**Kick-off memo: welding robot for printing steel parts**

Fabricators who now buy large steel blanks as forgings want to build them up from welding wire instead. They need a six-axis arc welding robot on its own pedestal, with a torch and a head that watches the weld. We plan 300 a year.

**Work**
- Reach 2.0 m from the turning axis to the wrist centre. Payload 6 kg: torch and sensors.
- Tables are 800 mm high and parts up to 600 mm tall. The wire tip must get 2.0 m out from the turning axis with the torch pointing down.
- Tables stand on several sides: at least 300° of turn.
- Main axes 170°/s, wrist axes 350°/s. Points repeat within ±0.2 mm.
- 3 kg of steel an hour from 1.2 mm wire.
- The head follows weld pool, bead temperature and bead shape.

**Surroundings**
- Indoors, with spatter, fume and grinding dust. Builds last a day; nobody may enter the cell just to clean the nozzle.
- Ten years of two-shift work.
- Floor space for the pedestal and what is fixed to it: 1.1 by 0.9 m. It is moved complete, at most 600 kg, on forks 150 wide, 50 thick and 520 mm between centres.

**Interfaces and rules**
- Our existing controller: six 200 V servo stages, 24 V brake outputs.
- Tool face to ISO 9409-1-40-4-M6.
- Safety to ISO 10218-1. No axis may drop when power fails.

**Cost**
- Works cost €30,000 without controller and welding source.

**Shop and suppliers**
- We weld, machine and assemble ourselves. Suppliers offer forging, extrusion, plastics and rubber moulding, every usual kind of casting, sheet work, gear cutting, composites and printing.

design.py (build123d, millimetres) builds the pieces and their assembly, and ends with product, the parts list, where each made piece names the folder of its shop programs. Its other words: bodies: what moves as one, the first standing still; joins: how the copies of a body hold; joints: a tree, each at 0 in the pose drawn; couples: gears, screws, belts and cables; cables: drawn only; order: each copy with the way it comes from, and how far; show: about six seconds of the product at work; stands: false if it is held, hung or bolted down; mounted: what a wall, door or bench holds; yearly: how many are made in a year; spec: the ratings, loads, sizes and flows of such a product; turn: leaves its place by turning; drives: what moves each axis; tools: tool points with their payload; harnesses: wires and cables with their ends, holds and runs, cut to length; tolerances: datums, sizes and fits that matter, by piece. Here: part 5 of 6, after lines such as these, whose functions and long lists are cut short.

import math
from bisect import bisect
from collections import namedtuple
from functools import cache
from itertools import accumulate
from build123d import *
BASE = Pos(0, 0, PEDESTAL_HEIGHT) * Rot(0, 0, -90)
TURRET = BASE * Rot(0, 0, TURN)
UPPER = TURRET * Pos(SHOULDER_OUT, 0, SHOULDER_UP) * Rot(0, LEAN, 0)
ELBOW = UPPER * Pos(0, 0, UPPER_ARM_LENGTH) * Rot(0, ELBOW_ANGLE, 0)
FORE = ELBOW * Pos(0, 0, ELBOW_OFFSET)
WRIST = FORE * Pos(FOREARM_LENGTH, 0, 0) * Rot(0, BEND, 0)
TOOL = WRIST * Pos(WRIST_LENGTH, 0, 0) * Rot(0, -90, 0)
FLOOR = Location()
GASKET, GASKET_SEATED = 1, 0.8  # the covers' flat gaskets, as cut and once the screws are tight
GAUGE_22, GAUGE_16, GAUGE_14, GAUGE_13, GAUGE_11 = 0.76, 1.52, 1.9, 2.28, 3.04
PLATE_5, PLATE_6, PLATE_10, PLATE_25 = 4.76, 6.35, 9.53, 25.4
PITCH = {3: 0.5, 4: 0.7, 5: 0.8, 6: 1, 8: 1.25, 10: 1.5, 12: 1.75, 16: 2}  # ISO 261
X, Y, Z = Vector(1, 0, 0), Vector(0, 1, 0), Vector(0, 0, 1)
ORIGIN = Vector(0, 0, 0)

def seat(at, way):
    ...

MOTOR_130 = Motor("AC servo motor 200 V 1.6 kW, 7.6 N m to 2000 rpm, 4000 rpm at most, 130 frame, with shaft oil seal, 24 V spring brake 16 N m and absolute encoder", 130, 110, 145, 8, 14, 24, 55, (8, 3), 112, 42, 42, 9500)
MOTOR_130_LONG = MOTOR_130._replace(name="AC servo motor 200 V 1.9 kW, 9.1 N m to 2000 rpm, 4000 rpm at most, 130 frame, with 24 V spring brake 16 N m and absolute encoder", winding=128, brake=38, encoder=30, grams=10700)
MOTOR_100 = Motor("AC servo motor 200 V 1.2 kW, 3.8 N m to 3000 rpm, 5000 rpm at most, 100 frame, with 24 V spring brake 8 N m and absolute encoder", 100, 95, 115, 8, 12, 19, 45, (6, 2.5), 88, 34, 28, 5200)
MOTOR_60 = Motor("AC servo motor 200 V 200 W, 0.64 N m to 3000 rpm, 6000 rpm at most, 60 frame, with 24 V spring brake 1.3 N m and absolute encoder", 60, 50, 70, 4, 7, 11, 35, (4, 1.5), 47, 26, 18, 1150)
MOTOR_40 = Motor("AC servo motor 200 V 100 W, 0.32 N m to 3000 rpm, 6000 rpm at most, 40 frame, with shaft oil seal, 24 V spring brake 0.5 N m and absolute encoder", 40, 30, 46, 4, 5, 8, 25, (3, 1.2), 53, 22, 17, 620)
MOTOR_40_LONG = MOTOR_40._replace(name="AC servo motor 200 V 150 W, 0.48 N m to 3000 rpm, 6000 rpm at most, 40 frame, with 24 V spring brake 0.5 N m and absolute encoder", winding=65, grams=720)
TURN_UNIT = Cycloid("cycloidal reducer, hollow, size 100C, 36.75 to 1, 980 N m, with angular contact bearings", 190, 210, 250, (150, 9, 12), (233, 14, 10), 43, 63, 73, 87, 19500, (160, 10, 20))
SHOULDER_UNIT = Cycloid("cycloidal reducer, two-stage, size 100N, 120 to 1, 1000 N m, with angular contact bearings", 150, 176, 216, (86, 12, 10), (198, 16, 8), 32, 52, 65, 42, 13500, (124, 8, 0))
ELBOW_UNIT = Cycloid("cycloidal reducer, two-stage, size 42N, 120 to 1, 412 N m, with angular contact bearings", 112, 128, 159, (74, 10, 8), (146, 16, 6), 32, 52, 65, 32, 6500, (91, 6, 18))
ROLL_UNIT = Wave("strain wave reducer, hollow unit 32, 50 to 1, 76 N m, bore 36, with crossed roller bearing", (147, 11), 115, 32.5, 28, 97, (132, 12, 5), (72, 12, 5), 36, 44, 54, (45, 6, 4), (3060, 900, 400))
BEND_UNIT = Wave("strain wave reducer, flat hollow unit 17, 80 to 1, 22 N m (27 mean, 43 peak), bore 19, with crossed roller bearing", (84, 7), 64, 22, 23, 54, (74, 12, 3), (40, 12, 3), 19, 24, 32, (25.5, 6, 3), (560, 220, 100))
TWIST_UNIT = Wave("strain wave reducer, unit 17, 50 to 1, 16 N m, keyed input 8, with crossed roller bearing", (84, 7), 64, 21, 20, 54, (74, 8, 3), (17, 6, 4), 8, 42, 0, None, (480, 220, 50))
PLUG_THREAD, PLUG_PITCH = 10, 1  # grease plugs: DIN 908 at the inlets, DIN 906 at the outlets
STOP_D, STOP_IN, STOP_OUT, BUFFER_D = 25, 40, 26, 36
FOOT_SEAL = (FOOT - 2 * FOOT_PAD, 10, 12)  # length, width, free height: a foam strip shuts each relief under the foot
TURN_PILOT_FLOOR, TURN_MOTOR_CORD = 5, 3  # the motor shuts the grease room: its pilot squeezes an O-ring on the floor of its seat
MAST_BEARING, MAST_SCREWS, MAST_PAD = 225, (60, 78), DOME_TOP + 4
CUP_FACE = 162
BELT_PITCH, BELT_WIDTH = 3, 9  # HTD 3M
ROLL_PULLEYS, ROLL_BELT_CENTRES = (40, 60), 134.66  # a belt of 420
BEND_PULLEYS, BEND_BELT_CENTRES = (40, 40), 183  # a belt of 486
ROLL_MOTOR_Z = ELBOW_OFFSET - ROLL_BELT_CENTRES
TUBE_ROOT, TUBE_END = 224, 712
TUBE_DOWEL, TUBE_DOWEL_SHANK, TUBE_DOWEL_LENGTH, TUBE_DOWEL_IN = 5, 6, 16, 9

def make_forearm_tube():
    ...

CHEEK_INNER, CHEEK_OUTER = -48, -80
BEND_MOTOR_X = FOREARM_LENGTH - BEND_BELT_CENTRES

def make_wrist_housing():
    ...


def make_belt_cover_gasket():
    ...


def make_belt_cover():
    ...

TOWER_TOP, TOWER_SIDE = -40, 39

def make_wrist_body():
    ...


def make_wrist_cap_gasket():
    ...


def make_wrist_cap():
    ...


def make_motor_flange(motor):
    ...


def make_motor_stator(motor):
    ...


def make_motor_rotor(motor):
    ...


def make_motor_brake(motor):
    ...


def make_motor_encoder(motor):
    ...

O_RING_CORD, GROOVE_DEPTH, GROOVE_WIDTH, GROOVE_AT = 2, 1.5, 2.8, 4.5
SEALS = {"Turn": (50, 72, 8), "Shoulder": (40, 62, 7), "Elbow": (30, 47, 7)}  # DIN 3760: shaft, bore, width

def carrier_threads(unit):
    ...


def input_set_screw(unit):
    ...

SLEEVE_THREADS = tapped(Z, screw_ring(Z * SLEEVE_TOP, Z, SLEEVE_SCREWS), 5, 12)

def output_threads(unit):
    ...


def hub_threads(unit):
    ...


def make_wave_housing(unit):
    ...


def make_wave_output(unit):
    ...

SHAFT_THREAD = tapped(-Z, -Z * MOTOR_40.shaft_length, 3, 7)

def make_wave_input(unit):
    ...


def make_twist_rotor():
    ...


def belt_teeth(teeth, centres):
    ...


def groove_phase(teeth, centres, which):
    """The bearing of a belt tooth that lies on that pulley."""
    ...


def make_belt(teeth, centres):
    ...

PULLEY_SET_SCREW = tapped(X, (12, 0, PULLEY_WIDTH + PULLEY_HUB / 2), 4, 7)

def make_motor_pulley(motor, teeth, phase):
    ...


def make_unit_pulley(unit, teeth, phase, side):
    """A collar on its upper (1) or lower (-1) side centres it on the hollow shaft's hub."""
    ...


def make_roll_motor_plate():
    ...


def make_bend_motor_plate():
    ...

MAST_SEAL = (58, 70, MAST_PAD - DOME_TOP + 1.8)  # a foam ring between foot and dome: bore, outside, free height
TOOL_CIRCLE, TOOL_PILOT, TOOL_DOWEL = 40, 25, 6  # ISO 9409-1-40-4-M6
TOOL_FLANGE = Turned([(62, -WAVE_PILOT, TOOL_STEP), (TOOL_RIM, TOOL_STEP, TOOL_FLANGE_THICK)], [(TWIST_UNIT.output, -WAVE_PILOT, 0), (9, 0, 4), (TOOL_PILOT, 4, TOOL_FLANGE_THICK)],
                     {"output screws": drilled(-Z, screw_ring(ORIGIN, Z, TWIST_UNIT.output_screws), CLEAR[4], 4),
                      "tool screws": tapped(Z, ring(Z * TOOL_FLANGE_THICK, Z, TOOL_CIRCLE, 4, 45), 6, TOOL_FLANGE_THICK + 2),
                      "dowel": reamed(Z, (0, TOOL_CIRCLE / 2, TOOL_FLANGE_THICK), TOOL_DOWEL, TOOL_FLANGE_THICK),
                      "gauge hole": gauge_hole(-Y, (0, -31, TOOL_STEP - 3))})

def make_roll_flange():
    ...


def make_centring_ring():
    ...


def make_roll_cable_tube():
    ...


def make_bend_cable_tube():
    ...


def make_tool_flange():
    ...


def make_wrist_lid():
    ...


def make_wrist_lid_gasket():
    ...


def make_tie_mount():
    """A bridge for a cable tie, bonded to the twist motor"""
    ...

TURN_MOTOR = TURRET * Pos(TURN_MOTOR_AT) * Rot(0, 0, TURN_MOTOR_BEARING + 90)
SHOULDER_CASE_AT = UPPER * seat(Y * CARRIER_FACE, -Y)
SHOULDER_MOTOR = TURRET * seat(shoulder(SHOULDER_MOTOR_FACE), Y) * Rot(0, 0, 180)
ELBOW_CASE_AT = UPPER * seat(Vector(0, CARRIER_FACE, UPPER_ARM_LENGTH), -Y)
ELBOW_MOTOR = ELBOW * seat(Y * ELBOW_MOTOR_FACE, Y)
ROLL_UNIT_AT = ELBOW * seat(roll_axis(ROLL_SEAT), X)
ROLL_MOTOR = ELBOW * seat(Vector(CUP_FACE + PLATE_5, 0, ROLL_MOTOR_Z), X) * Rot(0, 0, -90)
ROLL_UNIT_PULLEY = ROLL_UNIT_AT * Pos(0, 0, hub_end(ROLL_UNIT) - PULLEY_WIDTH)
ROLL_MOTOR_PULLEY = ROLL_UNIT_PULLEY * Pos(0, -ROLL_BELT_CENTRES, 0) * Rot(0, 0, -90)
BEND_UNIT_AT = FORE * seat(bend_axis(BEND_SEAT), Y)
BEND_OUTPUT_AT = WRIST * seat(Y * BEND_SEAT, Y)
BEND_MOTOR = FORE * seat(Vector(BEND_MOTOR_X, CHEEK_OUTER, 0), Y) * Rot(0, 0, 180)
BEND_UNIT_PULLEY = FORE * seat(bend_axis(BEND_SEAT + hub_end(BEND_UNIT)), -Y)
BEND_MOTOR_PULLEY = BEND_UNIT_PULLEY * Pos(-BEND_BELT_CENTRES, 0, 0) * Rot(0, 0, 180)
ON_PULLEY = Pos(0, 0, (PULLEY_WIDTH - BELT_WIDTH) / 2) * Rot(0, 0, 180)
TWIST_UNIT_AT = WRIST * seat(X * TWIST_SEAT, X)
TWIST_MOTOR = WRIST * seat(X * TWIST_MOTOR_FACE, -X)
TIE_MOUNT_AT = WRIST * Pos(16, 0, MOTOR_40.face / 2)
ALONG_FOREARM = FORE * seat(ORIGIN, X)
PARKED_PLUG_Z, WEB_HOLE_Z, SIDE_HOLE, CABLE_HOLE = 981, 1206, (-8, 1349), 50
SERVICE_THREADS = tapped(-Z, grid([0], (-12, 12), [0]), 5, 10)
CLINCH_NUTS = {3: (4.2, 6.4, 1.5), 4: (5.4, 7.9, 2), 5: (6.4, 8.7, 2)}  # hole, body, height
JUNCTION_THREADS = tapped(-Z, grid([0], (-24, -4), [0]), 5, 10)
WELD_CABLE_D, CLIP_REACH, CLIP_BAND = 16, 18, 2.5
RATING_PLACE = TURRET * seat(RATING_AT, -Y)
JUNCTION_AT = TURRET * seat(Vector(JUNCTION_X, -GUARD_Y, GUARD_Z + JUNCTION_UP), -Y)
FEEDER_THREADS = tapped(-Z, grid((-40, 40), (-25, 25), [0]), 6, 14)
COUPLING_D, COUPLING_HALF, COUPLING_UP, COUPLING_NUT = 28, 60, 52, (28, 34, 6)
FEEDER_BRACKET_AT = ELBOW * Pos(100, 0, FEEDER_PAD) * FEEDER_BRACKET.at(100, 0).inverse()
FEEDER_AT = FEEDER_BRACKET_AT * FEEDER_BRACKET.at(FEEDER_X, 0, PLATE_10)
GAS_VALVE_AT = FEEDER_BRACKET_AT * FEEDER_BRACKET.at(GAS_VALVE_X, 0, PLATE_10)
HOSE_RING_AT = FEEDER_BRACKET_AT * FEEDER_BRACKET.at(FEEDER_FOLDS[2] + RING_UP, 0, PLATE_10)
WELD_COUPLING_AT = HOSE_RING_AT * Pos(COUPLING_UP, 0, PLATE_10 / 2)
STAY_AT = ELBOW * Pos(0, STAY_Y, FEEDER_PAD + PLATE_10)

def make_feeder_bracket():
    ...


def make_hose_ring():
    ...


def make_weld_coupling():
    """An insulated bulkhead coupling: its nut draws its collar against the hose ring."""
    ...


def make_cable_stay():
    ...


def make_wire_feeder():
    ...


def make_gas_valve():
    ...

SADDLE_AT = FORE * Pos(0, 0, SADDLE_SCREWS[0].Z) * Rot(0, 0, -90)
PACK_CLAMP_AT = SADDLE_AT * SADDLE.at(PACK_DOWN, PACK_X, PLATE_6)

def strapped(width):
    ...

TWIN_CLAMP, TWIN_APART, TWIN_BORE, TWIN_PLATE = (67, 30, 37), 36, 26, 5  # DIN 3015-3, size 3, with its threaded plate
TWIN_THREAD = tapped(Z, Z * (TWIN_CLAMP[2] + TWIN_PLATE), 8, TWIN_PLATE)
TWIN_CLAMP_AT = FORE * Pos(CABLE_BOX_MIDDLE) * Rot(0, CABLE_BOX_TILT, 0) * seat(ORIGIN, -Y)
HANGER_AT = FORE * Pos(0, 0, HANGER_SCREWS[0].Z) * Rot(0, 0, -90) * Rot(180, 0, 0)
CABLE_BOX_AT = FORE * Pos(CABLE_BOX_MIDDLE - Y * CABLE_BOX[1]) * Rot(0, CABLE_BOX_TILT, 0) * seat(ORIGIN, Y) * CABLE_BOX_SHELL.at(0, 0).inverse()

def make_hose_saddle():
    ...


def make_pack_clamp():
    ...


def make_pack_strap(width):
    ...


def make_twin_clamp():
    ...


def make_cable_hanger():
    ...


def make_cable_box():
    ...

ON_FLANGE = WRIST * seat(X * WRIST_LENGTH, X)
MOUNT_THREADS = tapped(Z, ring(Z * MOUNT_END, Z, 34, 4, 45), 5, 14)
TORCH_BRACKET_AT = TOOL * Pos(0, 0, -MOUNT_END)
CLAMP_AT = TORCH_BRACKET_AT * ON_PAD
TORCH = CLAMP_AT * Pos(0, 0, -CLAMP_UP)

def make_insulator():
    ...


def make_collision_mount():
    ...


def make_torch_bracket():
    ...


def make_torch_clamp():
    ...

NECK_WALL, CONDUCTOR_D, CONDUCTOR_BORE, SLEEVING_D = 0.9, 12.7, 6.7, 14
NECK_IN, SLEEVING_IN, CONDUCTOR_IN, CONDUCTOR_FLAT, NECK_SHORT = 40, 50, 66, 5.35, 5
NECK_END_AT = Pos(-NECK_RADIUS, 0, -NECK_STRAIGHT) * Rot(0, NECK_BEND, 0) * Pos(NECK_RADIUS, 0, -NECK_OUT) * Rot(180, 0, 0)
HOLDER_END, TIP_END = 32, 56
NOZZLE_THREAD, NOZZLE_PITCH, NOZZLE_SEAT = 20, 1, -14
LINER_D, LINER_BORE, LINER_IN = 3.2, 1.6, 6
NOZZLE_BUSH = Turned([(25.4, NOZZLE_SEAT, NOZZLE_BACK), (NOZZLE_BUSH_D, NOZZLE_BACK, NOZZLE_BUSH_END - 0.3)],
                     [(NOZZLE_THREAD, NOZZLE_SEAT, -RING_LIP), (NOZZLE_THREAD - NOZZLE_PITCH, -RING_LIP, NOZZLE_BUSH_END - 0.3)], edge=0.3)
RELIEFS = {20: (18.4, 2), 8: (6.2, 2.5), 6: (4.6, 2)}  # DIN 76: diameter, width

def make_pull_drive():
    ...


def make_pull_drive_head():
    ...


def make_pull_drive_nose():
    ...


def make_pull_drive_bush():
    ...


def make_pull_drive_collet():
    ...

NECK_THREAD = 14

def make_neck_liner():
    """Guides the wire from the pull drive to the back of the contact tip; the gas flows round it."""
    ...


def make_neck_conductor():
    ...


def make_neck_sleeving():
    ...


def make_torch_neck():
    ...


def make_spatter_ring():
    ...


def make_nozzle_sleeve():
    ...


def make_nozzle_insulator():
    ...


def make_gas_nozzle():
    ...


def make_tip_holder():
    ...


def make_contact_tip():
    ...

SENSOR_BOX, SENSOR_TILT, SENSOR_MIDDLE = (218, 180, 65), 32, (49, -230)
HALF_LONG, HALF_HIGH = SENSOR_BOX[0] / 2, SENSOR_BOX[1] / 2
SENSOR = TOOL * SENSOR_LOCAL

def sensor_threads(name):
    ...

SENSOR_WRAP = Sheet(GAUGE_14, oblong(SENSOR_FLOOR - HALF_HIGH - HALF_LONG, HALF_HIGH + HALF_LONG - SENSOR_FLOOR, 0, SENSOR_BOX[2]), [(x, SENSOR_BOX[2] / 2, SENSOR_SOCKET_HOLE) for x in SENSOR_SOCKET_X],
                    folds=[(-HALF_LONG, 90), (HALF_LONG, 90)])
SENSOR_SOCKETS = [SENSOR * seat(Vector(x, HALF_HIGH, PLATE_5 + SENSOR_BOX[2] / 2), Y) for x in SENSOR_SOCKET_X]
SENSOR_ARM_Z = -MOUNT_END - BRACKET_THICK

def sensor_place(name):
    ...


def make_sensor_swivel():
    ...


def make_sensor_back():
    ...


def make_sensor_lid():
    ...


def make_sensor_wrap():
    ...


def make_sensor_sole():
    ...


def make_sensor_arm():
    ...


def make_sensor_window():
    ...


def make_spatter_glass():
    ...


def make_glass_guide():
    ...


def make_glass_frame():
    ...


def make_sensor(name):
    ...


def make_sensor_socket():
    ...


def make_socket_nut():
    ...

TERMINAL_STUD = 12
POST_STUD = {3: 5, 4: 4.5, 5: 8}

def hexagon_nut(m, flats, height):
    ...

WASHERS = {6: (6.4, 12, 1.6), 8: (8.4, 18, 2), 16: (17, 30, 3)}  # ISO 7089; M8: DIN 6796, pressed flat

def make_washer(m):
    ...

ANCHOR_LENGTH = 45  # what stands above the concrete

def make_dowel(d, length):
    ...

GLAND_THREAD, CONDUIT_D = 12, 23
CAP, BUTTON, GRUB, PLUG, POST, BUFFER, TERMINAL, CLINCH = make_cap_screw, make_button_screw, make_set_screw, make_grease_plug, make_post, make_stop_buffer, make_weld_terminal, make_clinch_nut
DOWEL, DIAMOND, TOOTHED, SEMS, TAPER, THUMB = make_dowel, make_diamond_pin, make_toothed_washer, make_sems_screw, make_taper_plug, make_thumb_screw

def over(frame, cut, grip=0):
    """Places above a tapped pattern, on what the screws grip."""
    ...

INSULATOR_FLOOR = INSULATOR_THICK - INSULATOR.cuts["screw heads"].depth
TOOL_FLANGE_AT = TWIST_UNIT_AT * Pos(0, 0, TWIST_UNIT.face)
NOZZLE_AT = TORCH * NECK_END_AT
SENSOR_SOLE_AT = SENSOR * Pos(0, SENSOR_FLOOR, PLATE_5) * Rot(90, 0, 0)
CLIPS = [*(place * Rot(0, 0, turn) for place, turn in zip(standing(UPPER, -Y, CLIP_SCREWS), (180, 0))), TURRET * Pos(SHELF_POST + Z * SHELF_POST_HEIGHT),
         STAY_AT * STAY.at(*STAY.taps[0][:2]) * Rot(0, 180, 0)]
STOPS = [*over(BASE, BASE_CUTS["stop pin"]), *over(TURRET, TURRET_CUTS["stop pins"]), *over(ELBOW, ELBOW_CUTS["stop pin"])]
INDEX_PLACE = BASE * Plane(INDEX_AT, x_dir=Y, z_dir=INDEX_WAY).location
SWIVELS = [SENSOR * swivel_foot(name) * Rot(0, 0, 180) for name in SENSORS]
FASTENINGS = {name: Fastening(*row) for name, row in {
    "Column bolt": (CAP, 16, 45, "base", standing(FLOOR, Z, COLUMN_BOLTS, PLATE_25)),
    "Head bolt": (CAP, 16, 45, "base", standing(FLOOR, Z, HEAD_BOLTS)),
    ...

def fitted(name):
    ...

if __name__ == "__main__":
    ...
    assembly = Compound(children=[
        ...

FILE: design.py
        ROLL_UNIT_AT * make_wave_input(ROLL_UNIT),  # Roll reducer input-1
        ROLL_UNIT_PULLEY * make_unit_pulley(ROLL_UNIT, ROLL_PULLEYS[1], groove_phase(ROLL_PULLEYS, ROLL_BELT_CENTRES, 1), 1),  # Roll driven pulley-1
        ROLL_MOTOR_PULLEY * make_motor_pulley(MOTOR_60, ROLL_PULLEYS[0], groove_phase(ROLL_PULLEYS, ROLL_BELT_CENTRES, 0)),  # Roll drive pulley-1
        ROLL_MOTOR_PULLEY * ON_PULLEY * make_belt(ROLL_PULLEYS, ROLL_BELT_CENTRES),  # Roll belt-1
        ELBOW * seat(Vector(CUP_FACE, 0, ROLL_MOTOR_Z), X) * make_roll_motor_plate(),  # Roll motor plate-1
        ROLL_MOTOR * make_motor_flange(MOTOR_60),  # Roll motor flange-1
        ROLL_MOTOR * make_motor_stator(MOTOR_60),  # Roll motor stator-1
        ROLL_MOTOR * make_motor_rotor(MOTOR_60),  # Roll motor rotor-1
        ROLL_MOTOR * make_motor_brake(MOTOR_60),  # Roll motor brake-1
        ROLL_MOTOR * make_motor_encoder(MOTOR_60),  # Roll motor encoder-1

        ALONG_FOREARM * make_roll_flange(),  # Roll flange-1
        ALONG_FOREARM * make_roll_cable_tube(),  # Roll cable tube-1
        ALONG_FOREARM * make_forearm_tube(),  # Forearm tube-1
        ALONG_FOREARM * Pos(0, 0, TUBE_END) * make_centring_ring(),  # Centring ring-1
        FORE * make_wrist_housing(),  # Wrist housing-1
        FORE * seat(Y * CHEEK_OUTER, -Y) * make_belt_cover_gasket(),  # Belt cover gasket-1
        FORE * Pos(-Y * GASKET_SEATED) * make_belt_cover(),  # Belt cover-1
        BEND_UNIT_AT * make_wave_housing(BEND_UNIT),  # Bend reducer case-1
        BEND_OUTPUT_AT * make_wave_output(BEND_UNIT),  # Bend reducer output-1
        BEND_UNIT_AT * make_wave_input(BEND_UNIT),  # Bend reducer input-1
        BEND_UNIT_PULLEY * make_unit_pulley(BEND_UNIT, BEND_PULLEYS[1], groove_phase(BEND_PULLEYS, BEND_BELT_CENTRES, 1), -1),  # Bend driven pulley-1
        BEND_MOTOR_PULLEY * make_motor_pulley(MOTOR_40, BEND_PULLEYS[0], groove_phase(BEND_PULLEYS, BEND_BELT_CENTRES, 0)),  # Bend drive pulley-1
        BEND_MOTOR_PULLEY * ON_PULLEY * make_belt(BEND_PULLEYS, BEND_BELT_CENTRES),  # Bend belt-1
        FORE * seat(Vector(BEND_MOTOR_X, CHEEK_OUTER, 0), -Y) * make_bend_motor_plate(),  # Bend motor plate-1
        BEND_MOTOR * make_motor_flange(MOTOR_40_LONG),  # Bend motor flange-1
        BEND_MOTOR * make_motor_stator(MOTOR_40_LONG),  # Bend motor stator-1
        BEND_MOTOR * make_motor_rotor(MOTOR_40_LONG),  # Bend motor rotor-1
        BEND_MOTOR * make_motor_brake(MOTOR_40_LONG),  # Bend motor brake-1
        BEND_MOTOR * make_motor_encoder(MOTOR_40_LONG),  # Bend motor encoder-1

        WRIST * make_wrist_body(),  # Wrist body-1
        WRIST * seat(X * (TOWER_TOP - GASKET), X) * make_wrist_cap_gasket(),  # Wrist cap gasket-1
        WRIST * Pos(-X * GASKET_SEATED) * make_wrist_cap(),  # Wrist cap-1
        WRIST * seat(Y * TOWER_SIDE, Y) * make_wrist_lid_gasket(),  # Wrist lid gasket-1
        WRIST * seat(Y * (TOWER_SIDE + GASKET_SEATED), Y) * make_wrist_lid(),  # Wrist lid-1
        WRIST * seat(ORIGIN, Y) * make_bend_cable_tube(),  # Bend cable tube-1
        TWIST_UNIT_AT * make_wave_housing(TWIST_UNIT),  # Twist reducer case-1
        TWIST_UNIT_AT * make_wave_output(TWIST_UNIT),  # Twist reducer output-1
        TWIST_UNIT_AT * make_wave_input(TWIST_UNIT),  # Twist reducer input-1
        TWIST_MOTOR * make_motor_flange(MOTOR_40),  # Twist motor flange-1
        TWIST_MOTOR * make_motor_stator(MOTOR_40),  # Twist motor stator-1
        TWIST_MOTOR * make_twist_rotor(),  # Twist motor rotor-1
        TWIST_MOTOR * make_motor_brake(MOTOR_40),  # Twist motor brake-1
        TWIST_MOTOR * make_motor_encoder(MOTOR_40),  # Twist motor encoder-1
        TIE_MOUNT_AT * make_tie_mount(),  # Tie mount-1
        TOOL_FLANGE_AT * make_tool_flange(),  # Tool flange-1

        FEEDER_BRACKET_AT * make_feeder_bracket(),  # Feeder bracket-1
        FEEDER_AT * make_wire_feeder(),  # Wire feeder-1
        GAS_VALVE_AT * make_gas_valve(),  # Gas valve-1
        HOSE_RING_AT * make_hose_ring(),  # Hose ring-1
        WELD_COUPLING_AT * make_weld_coupling(),  # Weld coupling-1
        HOSE_RING_AT * Pos(COUPLING_UP, 0, -COUPLING_NUT[2]) * Rot(0, 0, 30) * hexagon_nut(*COUPLING_NUT),  # Coupling nut-1
        STAY_AT * make_cable_stay(),  # Cable stay-1
        SADDLE_AT * make_hose_saddle(),  # Hose saddle-1
        PACK_CLAMP_AT * make_pack_clamp(),  # Pack clamp-1
        *[place * make_pack_strap(8) for place in strapped(8)],  # Pack tie
        *[place * make_pack_strap(25) for place in strapped(25)],  # Pack strap
        TWIN_CLAMP_AT * make_twin_clamp(),  # Twin clamp-1
        HANGER_AT * make_cable_hanger(),  # Cable hanger-1
        CABLE_BOX_AT * make_cable_box(),  # Cable box-1
        ON_FLANGE * Pos(0, TOOL_CIRCLE / 2, -8) * make_dowel(TOOL_DOWEL, 16),  # Tool dowel-1
        ON_FLANGE * make_insulator(),  # Insulator-1
        *[place * make_washer(6) for place in over(TOOL_FLANGE_AT, TOOL_FLANGE.cuts["tool screws"], INSULATOR_FLOOR)],  # Insulator washer
        ON_FLANGE * make_collision_mount(),  # Collision mount-1
        TORCH_BRACKET_AT * make_torch_bracket(),  # Torch bracket-1
        *[CLAMP_AT * Rot(0, 0, turn) * make_torch_clamp() for turn in (180, 0)],  # Torch clamp
        TORCH * make_pull_drive(),  # Pull drive-1
        TORCH * make_pull_drive_head(),  # Pull drive head-1
        TORCH * make_pull_drive_nose(),  # Pull drive nose-1
        TORCH * make_pull_drive_bush(),  # Pull drive bush-1
        TORCH * make_pull_drive_collet(),  # Pull drive collet-1
        TORCH * make_neck_conductor(),  # Neck conductor-1
        TORCH * make_neck_sleeving(),  # Neck sleeving-1
        TORCH * make_torch_neck(),  # Torch neck-1
        TORCH * make_neck_liner(),  # Neck liner-1
        NOZZLE_AT * make_nozzle_sleeve(),  # Nozzle sleeve-1
        NOZZLE_AT * make_spatter_ring(),  # Spatter ring-1
        NOZZLE_AT * make_tip_holder(),  # Tip holder-1
        NOZZLE_AT * make_contact_tip(),  # Contact tip-1
        NOZZLE_AT * make_nozzle_insulator(),  # Nozzle insulator-1
        NOZZLE_AT * make_gas_nozzle(),  # Gas nozzle-1
        TOOL * Plane(Z * SENSOR_ARM_Z, x_dir=-Y, z_dir=-Z).location * make_sensor_arm(),  # Sensor arm-1
        SENSOR * make_sensor_back(),  # Sensor back-1
        SENSOR * Pos(0, HALF_HIGH, PLATE_5) * Rot(90, 0, 0) * SENSOR_WRAP.at(0, 0).inverse() * make_sensor_wrap(),  # Sensor wrap-1
        SENSOR_SOLE_AT * make_sensor_sole(),  # Sensor sole-1
        SENSOR_SOLE_AT * Pos(0, 0, -2) * make_sensor_window(),  # Sensor window-1
        SENSOR_SOLE_AT * Pos(0, 0, PLATE_10) * make_glass_guide(),  # Glass guide-1
        SENSOR_SOLE_AT * Pos(0, 0, PLATE_10 + GAUGE_13) * make_glass_frame(),  # Glass frame-1
        SENSOR_SOLE_AT * Pos(0, 0, PLATE_10) * make_spatter_glass(),  # Spatter glass-1
        SENSOR * Pos(0, 0, PLATE_5 + SENSOR_BOX[2]) * Rot(0, 0, -90) * make_sensor_lid(),  # Sensor lid-1
        *[place * make_sensor_swivel() for place in SWIVELS],  # Sensor swivel
        sensor_place("camera") * make_sensor("camera"),  # Weld camera-1
        sensor_place("thermometer") * make_sensor("thermometer"),  # Pyrometer-1
        sensor_place("scanner") * make_sensor("scanner"),  # Bead profile sensor-1
        *[place * make_sensor_socket() for place in SENSOR_SOCKETS],  # Sensor socket
        *[place * Pos(0, 0, -GAUGE_14 - 4) * make_socket_nut() for place in SENSOR_SOCKETS],  # Socket nut

        *fitted("Column bolt"),  # Column bolt
        *fitted("Head bolt"),  # Head bolt
        *fitted("Column dowel"),  # Column dowel
        *fitted("Foot dowel"),  # Foot dowel
        *fitted("Foot bolt"),  # Foot bolt
        *fitted("Gauge screw"),  # Gauge screw
        *fitted("Service bracket screw"),  # Service bracket screw
        *fitted("Service unit screw"),  # Service unit screw
        *fitted("Parked plug screw"),  # Parked plug screw
        *fitted("Box screw"),  # Box screw
        *fitted("Lid clinch nut"),  # Lid clinch nut
        *fitted("Floor clinch nut"),  # Floor clinch nut
        *fitted("Board clinch nut"),  # Board clinch nut
        *fitted("Box tie post"),  # Box tie post
        *fitted("Box lid screw"),  # Box lid screw
        *fitted("Socket screw"),  # Socket screw
        *fitted("Board post"),  # Board post
        *fitted("Board screw"),  # Board screw
        *fitted("Battery screw"),  # Battery screw
        *fitted("Earth washer"),  # Earth washer
        *fitted("Earth screw"),  # Earth screw
        *fitted("Base earth washer"),  # Base earth washer
        *fitted("Base earth screw"),  # Base earth screw
        *fitted("Bonding washer"),  # Bonding washer
        *fitted("Bonding bolt"),  # Bonding bolt
        *fitted("Index plate screw"),  # Index plate screw
        *fitted("Turn buffer"),  # Turn buffer
        *fitted("Turn outlet plug"),  # Turn outlet plug
        *fitted("Deck tie post"),  # Deck tie post
        *fitted("Turn carrier screw"),  # Turn carrier screw
        *fitted("Turn case screw"),  # Turn case screw
        *fitted("Centre gear screw"),  # Centre gear screw
        *fitted("Pinion set screw"),  # Pinion set screw
        *fitted("Turn motor screw"),  # Turn motor screw
        *fitted("Lug screw"),  # Lug screw
        *fitted("Guard screw"),  # Guard screw
        *fitted("Junction box screw"),  # Junction box screw
        *fitted("Rating plate screw"),  # Rating plate screw
        *fitted("Shelf tie post"),  # Shelf tie post
        *fitted("Shelf clip screw"),  # Shelf clip screw
        *fitted("Turret tie post"),  # Turret tie post
        *fitted("Mast screw"),  # Mast screw
        *fitted("Weld terminal"),  # Weld terminal
        *fitted("Weld terminal screw"),  # Weld terminal screw
        *fitted("Turn grease plug"),  # Turn grease plug
        *fitted("Shoulder outlet plug"),  # Shoulder outlet plug
        *fitted("Shoulder buffer"),  # Shoulder buffer
        *fitted("Shoulder carrier screw"),  # Shoulder carrier screw
        *fitted("Shoulder motor screw"),  # Shoulder motor screw
        *fitted("Shoulder set screw"),  # Shoulder set screw
        *fitted("Shoulder case screw"),  # Shoulder case screw

        *fitted("Elbow case screw"),  # Elbow case screw
        *fitted("Arm grease plug"),  # Arm grease plug
        *fitted("Arm tie post"),  # Arm tie post
        *fitted("Channel cover screw"),  # Channel cover screw
        *fitted("Clip clinch nut"),  # Clip clinch nut
        *fitted("Clip screw"),  # Clip screw
        *fitted("Elbow carrier screw"),  # Elbow carrier screw
        *fitted("Elbow motor screw"),  # Elbow motor screw
        *fitted("Elbow set screw"),  # Elbow set screw
        *fitted("Elbow buffer"),  # Elbow buffer
        *fitted("Elbow tie post"),  # Elbow tie post
        *fitted("Elbow outlet plug"),  # Elbow outlet plug
        *fitted("Elbow earth washer"),  # Elbow earth washer
        *fitted("Elbow earth screw"),  # Elbow earth screw
        *fitted("Hatch screw"),  # Hatch screw
        *fitted("Inspection plug"),  # Inspection plug
        *fitted("Blanking screw"),  # Blanking screw
        *fitted("Zero block screw"),  # Zero block screw
        *fitted("Elbow cover screw"),  # Elbow cover screw
        *fitted("Cup screw"),  # Cup screw
        *fitted("Roll case screw"),  # Roll case screw
        *fitted("Roll motor screw"),  # Roll motor screw
        *fitted("Roll plate screw"),  # Roll plate screw
        *fitted("Roll set screw"),  # Roll set screw
        *fitted("Roll pulley screw"),  # Roll pulley screw
        *fitted("Feeder bracket screw"),  # Feeder bracket screw
        *fitted("Feeder screw"),  # Feeder screw
        *fitted("Feeder tie post"),  # Feeder tie post
        *fitted("Stay screw"),  # Stay screw
        *fitted("Stay clip screw"),  # Stay clip screw
        *fitted("Gas valve screw"),  # Gas valve screw
        *fitted("Hose ring screw"),  # Hose ring screw
        *fitted("Roll output screw"),  # Roll output screw
        *fitted("Tube root screw"),  # Tube root screw
        *fitted("Tube end screw"),  # Tube end screw
        *fitted("Tube root dowel"),  # Tube root dowel
        *fitted("Tube end dowel"),  # Tube end dowel
        *fitted("Forearm earth washer"),  # Forearm earth washer
        *fitted("Forearm earth screw"),  # Forearm earth screw
        *fitted("Bend case screw"),  # Bend case screw
        *fitted("Bend motor screw"),  # Bend motor screw
        *fitted("Bend plate screw"),  # Bend plate screw
        *fitted("Bend set screw"),  # Bend set screw
        *fitted("Bend pulley screw"),  # Bend pulley screw
        *fitted("Bulb tie post"),  # Bulb tie post
        *fitted("Wrist tie post"),  # Wrist tie post
        *fitted("Belt cover screw"),  # Belt cover screw
        *fitted("Saddle screw"),  # Saddle screw
        *fitted("Pack clamp screw"),  # Pack clamp screw
        *fitted("Twin clamp screw"),  # Twin clamp screw
        *fitted("Hanger screw"),  # Hanger screw
        *fitted("Bend output screw"),  # Bend output screw
        *fitted("Twist motor screw"),  # Twist motor screw
        *fitted("Twist end screw"),  # Twist end screw
        *fitted("Wrist earth washer"),  # Wrist earth washer
        *fitted("Wrist earth screw"),  # Wrist earth screw
        *fitted("Twist case screw"),  # Twist case screw
        *fitted("Wrist lid screw"),  # Wrist lid screw
        *fitted("Wrist cap screw"),  # Wrist cap screw
        *fitted("Twist output screw"),  # Twist output screw
        *fitted("Insulator screw"),  # Insulator screw
        *fitted("Mount screw"),  # Mount screw
        *fitted("Mount pin"),  # Mount pin
        *fitted("Bracket pin"),  # Bracket pin
        *fitted("Sensor arm pin"),  # Sensor arm pin
        *fitted("Clamp pin"),  # Clamp pin
        *fitted("Torch bracket screw"),  # Torch bracket screw
        *fitted("Sensor mount screw"),  # Sensor mount screw
        *fitted("Clamp screw"),  # Clamp screw
        *fitted("Sensor arm screw"),  # Sensor arm screw
        *fitted("Pan screw"),  # Pan screw
        *fitted("Sensor screw"),  # Sensor screw
        *fitted("Sensor lid post"),  # Sensor lid post
        *fitted("Sensor lid screw"),  # Sensor lid screw
        *fitted("Sensor sole screw"),  # Sensor sole screw
        *fitted("Glass frame screw"),  # Glass frame screw
        *fitted("Glass thumb screw"),  # Glass thumb screw
    ])


# ---- Pieces
def point(frame, *at):
    return [round(c, 3) for c in (frame * Pos(*at)).position]


def heading(frame, way):
    return [round(c, 6) for c in (frame * Pos(Vector(way).normalized())).position - frame.position]


def threads(cut):
    return [{"male": False, "d": cut.size, "pitch": cut.more, "from": point(FLOOR, s), "to": point(FLOOR, s - cut.way * cut.depth)} for s in cut.spots]


def thread(male, d, z0, z1, pitch=None, frame=FLOOR):
    return {"male": male, "d": d, "pitch": pitch or PITCH[d], "from": point(frame, 0, 0, z0), "to": point(frame, 0, 0, z1)}


def made(material, finish, *names, **more):
    return {name: {"folder": name.lower().replace(" ", "_"), "material": material, "finish": finish, **more} for name in names}


def bought(name, material, finish, grams=None, **more):
    return {"bought": name, "material": material, "finish": finish, **({"grams": round(grams)} if grams else {}), **more}


RED, DARK, GREY, BLACK = "#d2261a paint", "#26282a paint", "#85888a paint", "black paint"
STEEL, SHEET_STEEL, LIGHT_ALLOY, LIGHT_SHEET = "mild steel S235", "steel DC01", "aluminium 6061-T6", "aluminium 5052-H32"
MOTORS = {"Turn": MOTOR_130, "Shoulder": MOTOR_130_LONG, "Elbow": MOTOR_100, "Roll": MOTOR_60, "Bend": MOTOR_40_LONG, "Twist": MOTOR_40}
MOTOR_PARTS = {"flange": (0.12, "aluminium", "aluminium"), "stator": (0.46, "steel", "aluminium"), "rotor": (0.2, "steel", "steel"), "brake": (0.18, "steel", BLACK), "encoder": (0.04, "aluminium", "black plastic")}
CYCLOIDS = {"Turn": TURN_UNIT, "Shoulder": SHOULDER_UNIT, "Elbow": ELBOW_UNIT}
WAVES = {"Roll": ROLL_UNIT, "Bend": BEND_UNIT, "Twist": TWIST_UNIT}
BELTS = {"Roll": (ROLL_PULLEYS, ROLL_BELT_CENTRES), "Bend": (BEND_PULLEYS, BEND_BELT_CENTRES)}
PULL_DRIVE = "servo pull drive for a 350 A robot torch, 24 V 40 W, with insulated neck clamp"

PIECES = {
    **made(STEEL, GREY, "Foot bar", "Fork tube", "Sill", "Deck", "Plinth side", "Plinth end", "Plinth roof", "Plinth flange", "Column foot", "Column side", "Column web", "Column head", "Column top", "Service bracket"),
    **made(STEEL, DARK, "Gauge plate", "Gauge arm", "Box panel", "Box spacer", "Cable guard", "Cable mast", "Mast foot", "Mast cap", "Cable stay"),
    **made(SHEET_STEEL, DARK, "Box tray", "Box frame", "Box lid"),
    **made("rubber CR", "black rubber", "Box gasket", "Box lid gasket", "Elbow cover gasket", "Hatch gasket", "Cup gasket", "Belt cover gasket", "Wrist cap gasket", "Wrist lid gasket"),
    **made(STEEL, "zinc steel", "Roll motor plate", "Bend motor plate", "Index plate", "Sensor swivel"),
    **made("alloy steel 42CrMo4", "blackened steel", "Stop pin"),
    **made("cast iron", DARK, "Base", "Turret"),
    **made("aluminium A356", RED, "Upper arm", "Elbow housing", "Forearm tube", "Wrist housing", "Wrist body"),
    **made("ABS", RED, "Elbow motor cover", "Roll motor cup", "Belt cover", "Wrist cap"),
    **made("case-hardening steel 16MnCr5", "steel", "Centre gear", "Turn pinion"),
    **made("steel C45", "steel", "Turn cable tube"),
    **made("steel C45", "zinc steel", "Gauge pin", "Stop lug"),
    **made("steel C45", "blackened steel", "Tool flange", "Carrier ring", "Zero block"),
    **made(LIGHT_ALLOY, RED, "Roll flange"),
    **made(LIGHT_ALLOY, "aluminium", "Centring ring", "Torch clamp"),
    **made(LIGHT_SHEET, RED, "Channel cover", "Belt hatch", "Wrist lid", "Hose saddle"),
    **made("aluminium A356", BLACK, "Torch bracket"),
    **made(LIGHT_SHEET, "aluminium", "Rating plate", "Serial plate", "Plinth plate"),
    **made(LIGHT_SHEET, BLACK, "Feeder bracket", "Sensor arm", "Sensor back", "Sensor wrap", "Sensor sole", "Sensor lid", "Glass guide", "Glass frame"),
    **made(LIGHT_SHEET, "#4a4c4e paint", "Cable hanger", "Cable box"),
    **made("acetal (POM)", "black plastic", "Turn tube liner", "Roll cable tube", "Bend cable tube"),
    **made("acetal (POM)", "#2a56b0 plastic", "Hose ring"),
    **made("phenolic laminate", "black plastic", "Insulator"),
    **made("stainless steel 304", "stainless steel", "Torch neck", set=True),
    **made("stainless steel 304", "stainless steel", "Nozzle sleeve", threads=[thread(True, NOZZLE_THREAD, NOZZLE_SEAT + RELIEFS[NOZZLE_THREAD][1], -NECK_SHORT, NOZZLE_PITCH)]),
    **made("copper", "copper", "Gas nozzle"),
    **made("phenolic laminate", "#b8a888 plastic", "Nozzle insulator", threads=[thread(False, *NOZZLE_BUSH.inside[0], NOZZLE_PITCH)]),
    **made("copper", "copper", "Neck conductor", set=True, threads=[thread(False, 8, 0, -NECK_THREAD, frame=NECK_END_AT)]),
    **made("brass C360", "brass", "Tip holder", threads=[thread(True, 8, -2.5, -11), thread(False, 6, HOLDER_END, HOLDER_END - 10)]),
    **made("copper", "copper", "Contact tip", threads=[thread(True, 6, HOLDER_END - 2, HOLDER_END - 8)]),
    **made("FR4", "green plastic", "Encoder board"),
    "Floor anchor": {"bought": f"ROD M16x{ANCHOR_LENGTH}"},
    "Anchor washer": {"bought": "ISO7089 M16"},
    "Insulator washer": {"bought": "ISO7089 M6"},
    "Anchor nut": {"bought": "ISO4032 M16"},
    "Foot washer": {"bought": "ISO7089 M16"},
    "Terminal boot": bought("silicone terminal boot for two lugs of 95 mm2", "silicone", "black rubber"),
    "Tool dowel": {"bought": "ISO2338 6x16"},
    "Turn motor O-ring": {"bought": f"ORING {MOTOR_130.pilot - 2 * TURN_MOTOR_CORD}x{TURN_MOTOR_CORD}"},
    "Parked plug": bought("four-way coupling block for the fixture's air and signal lines", "aluminium", "aluminium", 130),
    "Torch cleaner": bought("pneumatic nozzle reamer, 6 bar", "aluminium", "aluminium", 1900, threads=threads(SERVICE_THREADS)),
    "Wire cutter": bought("pneumatic wire cutter, 6 bar", "aluminium", "light grey paint", 1300, threads=threads(SERVICE_THREADS)),
    "Air valve": bought("5/2 solenoid air valve 24 V 3 W", "aluminium", "aluminium", 350, threads=threads(SERVICE_THREADS)),
    "Spatter cup": bought("spatter cup of the nozzle reamer", "steel", "#55585a paint", 450, threads=threads(SERVICE_THREADS)),
    "Backup battery": bought("encoder backup pack, two lithium thionyl chloride AA cells, 3.6 V 5.2 Ah, with fuse and lead", "ABS", "black plastic", 55),
    "Power socket": bought("heavy-duty panel connector, housing 16B, high-density crimp insert, 40 contacts, 500 V 16 A", "aluminium", "#55585a paint", 210),
    "Signal socket": bought("heavy-duty panel connector, housing 6B, 24 contacts, 250 V 10 A", "aluminium", "#55585a paint", 130),
    "Junction box": bought("junction box for the gas, feeder and sensor lines", "ABS", "black plastic", 260, threads=threads(JUNCTION_THREADS)),
    **{f"{name} grommet": bought(f"open grommet for a hole of {CABLE_HOLE} in {plate:.0f} mm plate", "rubber EPDM", "black rubber") for name, plate in (("Roof", PLATE_5), ("Web", PLATE_6), ("Side", PLATE_10))},
    "Tie mount": bought("cable tie mount 12 x 10, for bonding", "aluminium", "aluminium"),
    "Cable clip": bought(f"rubber-lined P-clip {WELD_CABLE_D}, DIN 3016", "steel", "zinc steel", 14),
    "Pack clamp": bought("sliding saddle clamp 43, two ears, DIN 1593, polyamide-coated, with rounded mouths", "steel", "black rubber", 45),
    "Pack tie": bought("releasable cable tie 8 x 200, heat-stabilised", "PA6", "black plastic", 3),
    "Pack strap": bought("hook-and-loop hose strap 25 x 200 with buckle, flame-retardant", "fabric", "black rubber", 6),
    "Twin clamp": bought(f"twin hose clamp DIN 3015-3, 2 x {TWIN_BORE}, two halves with a threaded plate M8", "PP", "black plastic", 110, threads=threads(TWIN_THREAD)),
    "Conduit gland": bought("conduit gland M32 x 1.5", "PA6", "black plastic", 16, threads=[thread(True, 32, 0, -GLAND_THREAD, 1.5)]),
    "Mast gland": bought("split cable gland M32 x 1.5 with a slit sealing insert, for cables that have their plugs on", "PA6", "black plastic", 16, threads=[thread(True, 32, 0, -GLAND_THREAD, 1.5)]),
    "Mast seal": bought("self-adhesive closed-cell EPDM foam ring {} x {} x {:.0f}".format(*MAST_SEAL), "foam", "black rubber"),
    "Foot seal": bought("self-adhesive closed-cell EPDM foam strip {1} x {2}, cut {0} long".format(*FOOT_SEAL), "foam", "black rubber"),
    "Wire feeder": bought("four-roll robot wire feeder, 42 V 100 W, with a through socket for the torch's control lead", "aluminium", BLACK, 4600, threads=threads(FEEDER_THREADS)),
    "Gas valve": bought("solenoid gas valve 24 V 6 W with flow sensor", "aluminium", "aluminium", 350),
    "Weld coupling": bought("insulated bulkhead coupling for welding cable, 400 A, M28 x 1.5", "PA6-GF30", "black plastic", 210, threads=[thread(True, COUPLING_D, PLATE_10 / 2, -14, 1.5)]),
    "Coupling nut": bought("lock nut M28 x 1.5", "aluminium", "aluminium", 7, threads=[thread(False, COUPLING_D, 0, COUPLING_NUT[2], 1.5)]),
    "Collision mount": bought("torch collision mount with cut-out switch", "aluminium", BLACK, 800, threads=threads(MOUNT_THREADS)),
    "Pull drive": bought(PULL_DRIVE, "PA6-GF30", "#3a3c40 plastic", 1150),
    "Pull drive head": bought(PULL_DRIVE, "aluminium", "#a8182a paint", 200),
    "Pull drive nose": bought(PULL_DRIVE, "aluminium", "#a8182a paint", 105),
    "Pull drive bush": bought(PULL_DRIVE, "phenolic laminate", "black plastic", 10),
    "Pull drive collet": bought(PULL_DRIVE, "brass", "brass", 35),
    "Neck sleeving": bought(f"braided glass-fibre sleeving {CONDUCTOR_D} x 0.65, 450 C", "fabric", "white plastic", 8, flexible=True),
    "Spatter ring": bought("ceramic spatter guard for a 350 A torch", "ceramic", "white plastic", 3),
    "Neck liner": bought(f"spiral neck liner {LINER_BORE} x {LINER_D} for wire of 1.2", "steel", "steel", flexible=True),
    "Sensor window": bought("protective glass window 202 x 44 x 2", "glass", "clear", 44),
    "Spatter glass": bought("welding cover glass 200 x 40 x 2, a wearing part", "glass", "clear", 40),
    "Weld camera": bought("weld pool camera 24 V 4 W, 60 degree lens", "aluminium", BLACK, 170, threads=threads(sensor_threads("camera"))),
    "Pyrometer": bought("short-wave infrared pyrometer 24 V 1 W", "aluminium", "aluminium", 120, threads=threads(sensor_threads("thermometer"))),
    "Bead profile sensor": bought("laser profile sensor 24 V 6 W", "aluminium", BLACK, 300, threads=threads(sensor_threads("scanner"))),
    "Sensor socket": bought("conduit fitting M20 x 1.5", "PA6", "black plastic", 14, threads=[thread(True, 20, 0, -12, 1.5)]),
    "Socket nut": bought("lock nut M20 x 1.5", "PA6", "black plastic", 2, threads=[thread(False, 20, 0, 4, 1.5)]),
}
for axis, motor in MOTORS.items():
    PIECES |= {f"{axis} motor {part}": bought(motor.name, material, finish, share * motor.grams) for part, (share, material, finish) in MOTOR_PARTS.items()}
for axis, unit in CYCLOIDS.items():
    PIECES |= {f"{axis} reducer carrier": bought(unit.name, "steel", "steel", 0.6 * unit.grams, threads=threads(carrier_threads(unit))),
               f"{axis} reducer case": bought(unit.name, "steel", "blackened steel", 0.36 * unit.grams),
               f"{axis} reducer input": bought(unit.name, "steel", "steel", {"Turn": 1800, "Shoulder": 500, "Elbow": 300}[axis], threads=threads(SLEEVE_THREADS if unit is TURN_UNIT else input_set_screw(unit))),
               f"{axis} carrier O-ring": {"bought": f"ORING {unit.carrier - 2 * GROOVE_DEPTH:.0f}x{O_RING_CORD}"},
               f"{axis} case O-ring": {"bought": f"ORING {unit.body - 2 * GROOVE_DEPTH:.0f}x{O_RING_CORD}"},
               f"{axis} shaft seal": bought("rotary shaft seal DIN 3760 A {} x {} x {}".format(*SEALS[axis]), "rubber NBR", "black rubber")}
for axis, unit in WAVES.items():
    PIECES |= {f"{axis} reducer case": bought(unit.name, "steel", "steel", unit.grams[0]),
               f"{axis} reducer output": bought(unit.name, "steel", "steel", unit.grams[1], threads=threads(output_threads(unit))),
               f"{axis} reducer input": bought(unit.name, "steel", "steel", unit.grams[2], **({"threads": threads(hub_threads(unit))} if unit.hub else {}))}
for axis, (teeth, centres) in BELTS.items():
    PIECES |= {f"{axis} belt": bought(f"timing belt HTD {belt_teeth(teeth, centres) * BELT_PITCH}-3M-{BELT_WIDTH}", "rubber CR", "black rubber", flexible=True),
               f"{axis} drive pulley": bought(f"timing pulley HTD 3M, {teeth[0]} teeth, keyed bore {MOTORS[axis].shaft}", "aluminium", "aluminium", threads=threads(PULLEY_SET_SCREW)),
               f"{axis} driven pulley": bought(f"timing pulley HTD 3M, {teeth[1]} teeth, bolted, pilot {WAVES[axis].hub} H7, bore {WAVES[axis].bore}", "aluminium", "aluminium")}
for name, (make, m, length, _, _) in FASTENINGS.items():
    PIECES[name] = ({"bought": f"ISO4762 M{m}x{length}"} if make is CAP else {"bought": f"ISO7380 M{m}x{length}"} if make is BUTTON else {"bought": f"ISO4026 M{m}x{length}"} if make is GRUB
                    else {"bought": f"ISO2338 {m}x{length}"} if make is DOWEL
                    else bought(f"diamond locating pin {m} x {length}, shank {TUBE_DOWEL_SHANK} p6, hardened and ground", "steel", "steel") if make is DIAMOND
                    else bought(f"toothed washer DIN 6798 A M{m}", "spring steel", "zinc steel") if make is TOOTHED
                    else bought(f"hexagon screw M{m} x {length} with captive conical spring washer, DIN 6900-5", "steel", "zinc steel", threads=[thread(True, m, 0, WASHERS[m][2] - length)]) if make is SEMS
                    else bought(f"screw plug DIN 908 M{m} x {PLUG_PITCH}", "steel", "zinc steel", threads=[thread(True, m, 0, -length, PLUG_PITCH)]) if make is PLUG
                    else bought(f"taper screw plug DIN 906 M{m} x {PLUG_PITCH}", "steel", "zinc steel", threads=[thread(True, m, 0, -length, PLUG_PITCH)]) if make is TAPER
                    else bought(f"knurled thumb screw DIN 464 M{m} x {length}", "steel", "blackened steel", threads=[thread(True, m, 0, -length)]) if make is THUMB
                    else bought(f"hexagon standoff M{m} x {length}, male and female", *(("steel", "zinc steel") if "tie" in name else ("aluminium", "aluminium")),
                                threads=[thread(True, m, 0, -POST_STUD[m]), thread(False, m, length, length - 2 * m)]) if make is POST
                    else bought(f"self-clinching nut M{m}, knurled shank {length}", "steel", "zinc steel", threads=[thread(False, m, CLINCH_NUTS[m][2], -length)]) if make is CLINCH
                    else bought(f"insulated terminal post M{m}, 400 A", "bakelite", "black plastic", 55, threads=[thread(True, m, 0, -TERMINAL_STUD), thread(False, m, length, length - 2 * m)]) if make is TERMINAL
                    else bought(f"polyurethane sleeve {BUFFER_D} x {m} x {length}, 90 Shore A", "TPU", "black rubber"))
PIECES["Twist motor rotor"] |= {"threads": threads(SHAFT_THREAD)}
PIECES["Inspection plug"] |= {"material": "brass", "finish": "brass"}
PIECES["Blanking screw"] |= {"finish": "blackened steel"}

# ---- Links
COUNTS = {**{name: len(fastening.places) for name, fastening in FASTENINGS.items()}, **dict.fromkeys(("Floor anchor", "Anchor washer", "Anchor nut", "Foot washer", "Insulator washer", "Box spacer", "Stop pin", "Foot seal"), 4),
          "Cable clip": len(CLIPS), "Sensor swivel": len(SWIVELS), "Pack tie": len(strapped(8)), "Pack strap": len(strapped(25)),
          **dict.fromkeys(("Foot bar", "Fork tube", "Sill", "Plinth side", "Plinth end", "Column side", "Column web", "Torch clamp", "Sensor socket", "Socket nut", "Roof grommet"), 2)}


def copies(*names):
    return [copy for name in names for copy in ([f"{name}-{k + 1}" for k in range(COUNTS.get(name, 1))] if name in PIECES else [name])]


def motor_case(axis):
    return [f"{axis} motor {part}" for part in MOTOR_PARTS if part != "rotor"]


LINKS = {
    "base": ["Base"],
    "turret": ["Turret", "Turn reducer case", "Turn case O-ring", "Turn shaft seal", "Turn motor O-ring", *motor_case("Turn"), "Stop lug", "Stop pin-2", "Stop pin-3", "Cable mast", "Mast foot", "Mast cap", "Mast seal", "Mast gland", "Cable guard", "Junction box",
               "Rating plate", "Serial plate", "Cable clip-3", "Terminal boot",
               "Shoulder shaft seal", "Shoulder reducer carrier", "Shoulder carrier O-ring", *motor_case("Shoulder")],
    "upper arm": ["Upper arm", "Shoulder reducer case", "Shoulder case O-ring", "Elbow reducer case", "Elbow case O-ring", "Channel cover", "Cable clip-1", "Cable clip-2"],
    "elbow": ["Elbow housing", "Carrier ring", "Stop pin-4", "Zero block", "Elbow motor cover", "Elbow cover gasket", "Belt hatch", "Hatch gasket", "Roll motor cup", "Cup gasket",
              "Conduit gland", "Elbow shaft seal", "Elbow reducer carrier", "Elbow carrier O-ring", *motor_case("Elbow"),
              "Roll reducer case", "Roll belt", "Roll motor plate", *motor_case("Roll"), "Feeder bracket", "Wire feeder", "Gas valve", "Hose ring", "Weld coupling", "Coupling nut", "Cable stay", "Cable clip-4", "Pack tie-1", "Pack tie-2"],
    "forearm": ["Forearm tube", "Roll reducer output", "Roll flange", "Roll cable tube", "Centring ring", "Wrist housing", "Belt cover", "Belt cover gasket", "Bend reducer case", "Bend belt", "Bend motor plate",
                *motor_case("Bend"), "Hose saddle", "Pack clamp", "Pack tie-3", "Pack strap-1", "Cable hanger", "Cable box", "Twin clamp"],
    "wrist": ["Wrist body", "Bend reducer output", "Wrist cap", "Wrist cap gasket", "Wrist lid", "Wrist lid gasket", "Bend cable tube", "Tie mount", "Twist reducer case", *motor_case("Twist")],
    "hand": ["Tool flange", "Twist reducer output", "Tool dowel", "Insulator", "Insulator washer", "Collision mount", "Torch bracket", "Torch clamp", "Pull drive", "Pull drive head", "Pull drive nose", "Pull drive bush",
             "Pull drive collet", "Neck conductor", "Neck sleeving", "Torch neck", "Neck liner", "Nozzle sleeve", "Spatter ring", "Sensor swivel",
             "Tip holder", "Contact tip", "Gas nozzle", "Nozzle insulator", "Sensor arm", "Sensor back", "Sensor wrap", "Sensor sole", "Sensor window", "Glass guide", "Glass frame", "Spatter glass", "Sensor lid", "Weld camera", "Pyrometer",
             "Bead profile sensor", "Sensor socket", "Socket nut", "Pack strap-2"],
    "turn input": ["Turn reducer input", "Centre gear"],
    "turn rotor": ["Turn motor rotor", "Turn pinion"],
    "shoulder rotor": ["Shoulder motor rotor", "Shoulder reducer input"],
    "elbow rotor": ["Elbow motor rotor", "Elbow reducer input"],
    "roll input": ["Roll reducer input", "Roll driven pulley"],
    "roll rotor": ["Roll motor rotor", "Roll drive pulley"],
    "bend input": ["Bend reducer input", "Bend driven pulley"],
    "bend rotor": ["Bend motor rotor", "Bend drive pulley"],
    "twist rotor": ["Twist motor rotor", "Twist reducer input"],
}
WELDS = [("Foot bar", "Fork tube"), ("Sill", "Fork tube"), ("Deck", "Fork tube"), ("Deck", "Sill"), ("Plinth side", "Deck"), ("Plinth end", "Plinth side"), ("Plinth end", "Deck"), ("Plinth roof", "Plinth side"),
         ("Plinth flange", "Plinth side"), ("Plinth flange", "Plinth end-1"), ("Column side", "Column foot"), ("Column web", "Column side"), ("Column web", "Column foot"), ("Column head", "Column side"),
         ("Column head", "Column web"), ("Cable mast", "Mast foot"), ("Mast cap", "Cable mast"), ("Box frame", "Box tray"), ("Box spacer", "Box frame"),
         ("Gauge arm", "Gauge plate"), ("Box panel", "Box tray"), ("Box spacer", "Box panel"), ("Cable box", "Cable hanger"), ("Sensor wrap", "Sensor back"), ("Sensor sole", "Sensor back"), ("Sensor sole", "Sensor wrap"),
         ("Nozzle sleeve", "Torch neck")]
PRESSED = [("Gauge pin", "Gauge arm"), ("Turn cable tube", "Base"), ("Turn shaft seal", "Turret"), ("Shoulder shaft seal", "Turret"),
           ("Elbow shaft seal", "Elbow housing"), ("Tool dowel", "Tool flange"), ("Turn tube liner", "Turn cable tube"), ("Terminal boot", "Weld terminal"),
           ("Stop pin-1", "Base"), ("Stop pin-2", "Turret"), ("Stop pin-3", "Turret"), ("Stop pin-4", "Elbow housing"), ("Column dowel", "Plinth flange"), ("Foot dowel", "Column top"),
           ("Mount pin", "Insulator"), ("Bracket pin", "Torch bracket"), ("Sensor arm pin", "Torch bracket"), ("Clamp pin", "Torch bracket"), ("Tube root dowel", "Roll flange"), ("Tube end dowel", "Wrist housing"),
           ("Lid clinch nut", "Box tray"), ("Floor clinch nut", "Box tray"), ("Board clinch nut", "Box tray"), ("Clip clinch nut", "Channel cover")]  # the sheet flows into a clinch nut's undercut
SNAPPED = [("Roll cable tube", "Roll flange"), ("Bend cable tube", "Wrist body")]
CLAMPED = [("Torch neck", "Pull drive nose"), ("Neck conductor", "Pull drive collet"), ("Pull drive nose", "Torch clamp")]  # the slits and the screw that close the bought drive on the neck are left out
GLUED = [("Sensor window", "Sensor sole"), ("Tie mount", "Twist motor stator"), ("Serial plate", "Turret"), ("Plinth plate", "Plinth end-1"),
         ("Foot seal", "Column top"), ("Mast seal", "Turret")]  # the window with silicone, the mount with epoxy, the rest with acrylic transfer tape


def joined(how, pairs):
    return [[a, b, how] for first, second in pairs for a in copies(first) for b in copies(second)]


def hinge(name, on, moves, frame, way=Z, limits=None, pose=0):
    joint = {"name": name, "type": "hinge", "on": on, "moves": moves, "at": point(frame, ORIGIN), "axis": heading(frame, way)}
    return {**joint, "range": [limit - pose for limit in limits]} if limits else joint


def reduced(follows, drive, ratio, output):
    return {"follows": follows, "drive": drive, "ratio": ratio, "between": copies(f"{drive.title()} reducer input", f"{drive.title()} reducer {output}"), "unit": True}


def belted(axis):
    return {"follows": f"{axis.lower()} rotor", "drive": f"{axis.lower()} input", "between": copies(f"{axis} drive pulley", f"{axis} driven pulley"), "belt": f"{axis} belt-1"}


def driven(axis, rated, peak, speed):
    return {"joint": axis.lower(), "by": copies(f"{axis} motor stator", f"{axis} motor rotor"), "rated": rated, "peak": peak, "speed": speed, "brake": True}


# ---- Order of assembly
def first(*names):
    return [{"put": copies(*names)}]


def put(frame, way, travel, *names):
    """One step for each name, all from the same side."""
    return [{"put": copies(*([name] if isinstance(name, str) else name)), "from": heading(frame, way), "travel": travel} for name in names]


def screw(*names):
    return [step for name in names for step in put(FASTENINGS[name].places[0], Z, FASTENINGS[name].length + 5, name)]


def screw_from_the_side(name, frame, flatten=Vector(1, 1, 0)):
    """Screws with no straight way in: each comes in toward the frame's z axis, then drops into its hole."""
    _, _, length, _, places = FASTENINGS[name]
    outward = [heading(frame, Vector(*(a * b for a, b in zip((frame.inverse() * place).position, flatten)))) for place in places]
    return [{"put": [copy], "path": [[(length + 3) * c for c in heading(place, Z)], [200 * c for c in way]]} for copy, place, way in zip(copies(name), places, outward)]


def built(name, frame, way, travel, *steps):
    return [{"group": name, "steps": [step for some in steps for step in some]}, *put(frame, way, travel, "@" + name)]


def stop(number, buffer):
    """A stop pin is pressed in with its sleeve on."""
    return built(f"stop {number}", STOPS[number - 1], Z, STOP_IN + 5, first(f"Stop pin-{number}"), put(STOPS[number - 1], -Z, STOP_IN + STOP_OUT + 5, buffer))


def swivelled(number, sensor):
    """A sensor goes into the box on its bracket."""
    place, pair = SWIVELS[number - 1], lambda name: [f"{name}-{2 * number - k}" for k in (1, 0)]
    return built(sensor.lower(), SENSOR, Z, 80, first(f"Sensor swivel-{number}"), put(place, -X, 20, sensor), put(place, X, 13, pair("Sensor screw"))) + put(place, -Z, 13, pair("Pan screw"))


def looped(*names):
    return [{"put": copies(name), "in_place": "wound"} for name in names]  # an endless belt, laid over its pulleys while the motor is loose


def whole(unit):
    return [name for name, piece in PIECES.items() if name.startswith(unit) and "grams" in piece]


def sealed(axis, frame):
    """A cycloidal reducer with its O-rings. A loose input gear comes later, on its motor."""
    return first(*whole(f"{axis} reducer")[:3 if axis == "Turn" else 2]) + put(frame, -Z, 20, f"{axis} carrier O-ring") + put(frame, Z, 20, f"{axis} case O-ring")


ORDER = [
    *first("Foot bar"), *put(FLOOR, Z, 150, "Fork tube", "Sill", "Deck", "Plinth side"), *put(FLOOR, Z, 600, "Plinth end"), *put(FLOOR, Z, 60, "Plinth flange", "Plinth roof"),
    *put(FLOOR, Z, 90, "Floor anchor", "Anchor washer", "Anchor nut"), *screw("Column dowel"),
    *built("column", FLOOR, Z, 60, first("Column foot"), put(FLOOR, Z, 720, "Column side", "Column web"), put(FLOOR, Z, 60, "Column head")), *screw_from_the_side("Column bolt", FLOOR, Y),
    *put(FLOOR, Z, 30, "Column top"), *screw("Head bolt", "Foot dowel"), *put(FLOOR, Z, 20, "Foot seal"),
    *put(FLOOR, Z, 30, "Roof grommet"), *put(FLOOR, -Y, 30, "Web grommet"), *put(FLOOR, X, 30, "Side grommet"),
    *built("axis 1", FLOOR, Z, 60,
           first("Turret"), put(FLOOR, -Z, 80, "Turn shaft seal"),
           built("turn reducer", FLOOR, -Z, 80, sealed("Turn", FLOOR), put(FLOOR, Z, 30, "Centre gear"), screw("Centre gear screw")), screw("Turn case screw"),
           put(FLOOR, -Z, 30, "Stop lug"), screw("Lug screw"),
           built("foot", FLOOR, -Z, 160, first("Base"), put(FLOOR, Z, 200, "Turn cable tube", "Foot washer"), stop(1, "Turn buffer"), screw("Turn outlet plug")), screw("Turn carrier screw", "Deck tie post")),
    *screw_from_the_side("Foot bolt", BASE), *put(FLOOR, Z, 180, "Turn tube liner"), *put(INDEX_PLACE, Z, 20, "Index plate"), *screw("Index plate screw"),
    *put(TURN_MOTOR, Z, 20, "Turn motor O-ring"),
    *built("turn motor", TURN_MOTOR, Z, 80, first(*whole("Turn motor")), put(TURN_MOTOR, -Z, 60, "Turn pinion"), screw("Pinion set screw")),
    *screw("Turn motor screw", "Turn grease plug", "Shoulder outlet plug", "Weld terminal"), *stop(2, "Shoulder buffer-1"), *stop(3, "Shoulder buffer-2"),
    *put(TURRET, Z, 30, "Mast seal"),
    {"group": "mast", "steps": [*first("Cable mast"), *put(TURRET, -Z, 20, "Mast foot"), *put(TURRET, Z, 20, "Mast cap")]},
    {"put": ["@mast"], "path": [[0, 0, 15], [300 * c for c in heading(TURRET, X.rotate(Axis.Z, MAST_BEARING))]]}, *screw("Mast screw", "Turret tie post"),
    *built("guard", TURRET, Z, 30, first("Cable guard"), put(JUNCTION_AT, Z, 30, "Junction box"), screw("Junction box screw", "Shelf tie post"),
           put(RATING_PLACE, Z, 20, "Rating plate"), screw("Rating plate screw")), *screw("Guard screw"),
    *put(TURRET, Z, 20, "Cable clip-3"), *screw("Weld terminal screw", "Shelf clip screw"), *put(TURRET, Z, 30, "Terminal boot"),
    *built("arm", UPPER, -Y, 60,
           first("Upper arm"),
           built("shoulder reducer", UPPER, Y, 60, sealed("Shoulder", SHOULDER_CASE_AT)), screw("Shoulder case screw"),
           built("elbow reducer", UPPER, Y, 60, sealed("Elbow", ELBOW_CASE_AT)), screw("Elbow case screw", "Arm grease plug", "Arm tie post")),
    *screw("Shoulder carrier screw"), *put(UPPER, Y, 60, "Shoulder shaft seal"),
    *built("shoulder motor", SHOULDER_MOTOR, Z, 130, first(*whole("Shoulder motor")), put(SHOULDER_MOTOR, -Z, 60, "Shoulder reducer input"), screw("Shoulder set screw")), *screw("Shoulder motor screw"),
    *built("elbow", ELBOW, Y, 40, first("Elbow housing"), put(ELBOW, -Y, 30, "Conduit gland"), stop(4, "Elbow buffer"), screw("Inspection plug", "Blanking screw", "Elbow outlet plug")),
    *put(ELBOW, Y, 130, "Carrier ring"), *screw("Elbow carrier screw", "Elbow earth washer", "Elbow tie post"), *put(ELBOW, Y, 13, "Elbow earth screw-1"), *put(TURRET, Z, 20, "Mast gland"),
    *put(ELBOW, Y, 130, "Elbow shaft seal"), *put(ELBOW, -Z, 20, "Zero block"), *screw("Zero block screw"),
    *built("elbow motor", ELBOW_MOTOR, Z, 200, first(*whole("Elbow motor")), put(ELBOW_MOTOR, -Z, 50, "Elbow reducer input"), screw("Elbow set screw")), *screw("Elbow motor screw"),
    *built("roll reducer", ELBOW, X, 90, first(*whole("Roll reducer")), put(ELBOW, -X, 20, "Roll driven pulley"), screw("Roll pulley screw")), *screw("Roll case screw"),
    *built("roll motor", ELBOW, X, 50, first(*whole("Roll motor")), put(ELBOW, -X, 50, "Roll motor plate"), screw("Roll motor screw"), put(ELBOW, -X, 30, "Roll drive pulley"), screw("Roll set screw")),
    *looped("Roll belt"), *screw("Roll plate screw"),  # through the hatch, while the motor is lifted in its opening
    *built("roll flange", FORE, X, 30, first("Roll flange"), screw("Tube root dowel")), *screw("Roll output screw"), *put(FORE, X, 120, "Roll cable tube"), *put(FORE, X, 30, "Forearm tube"), *screw("Tube root screw"),
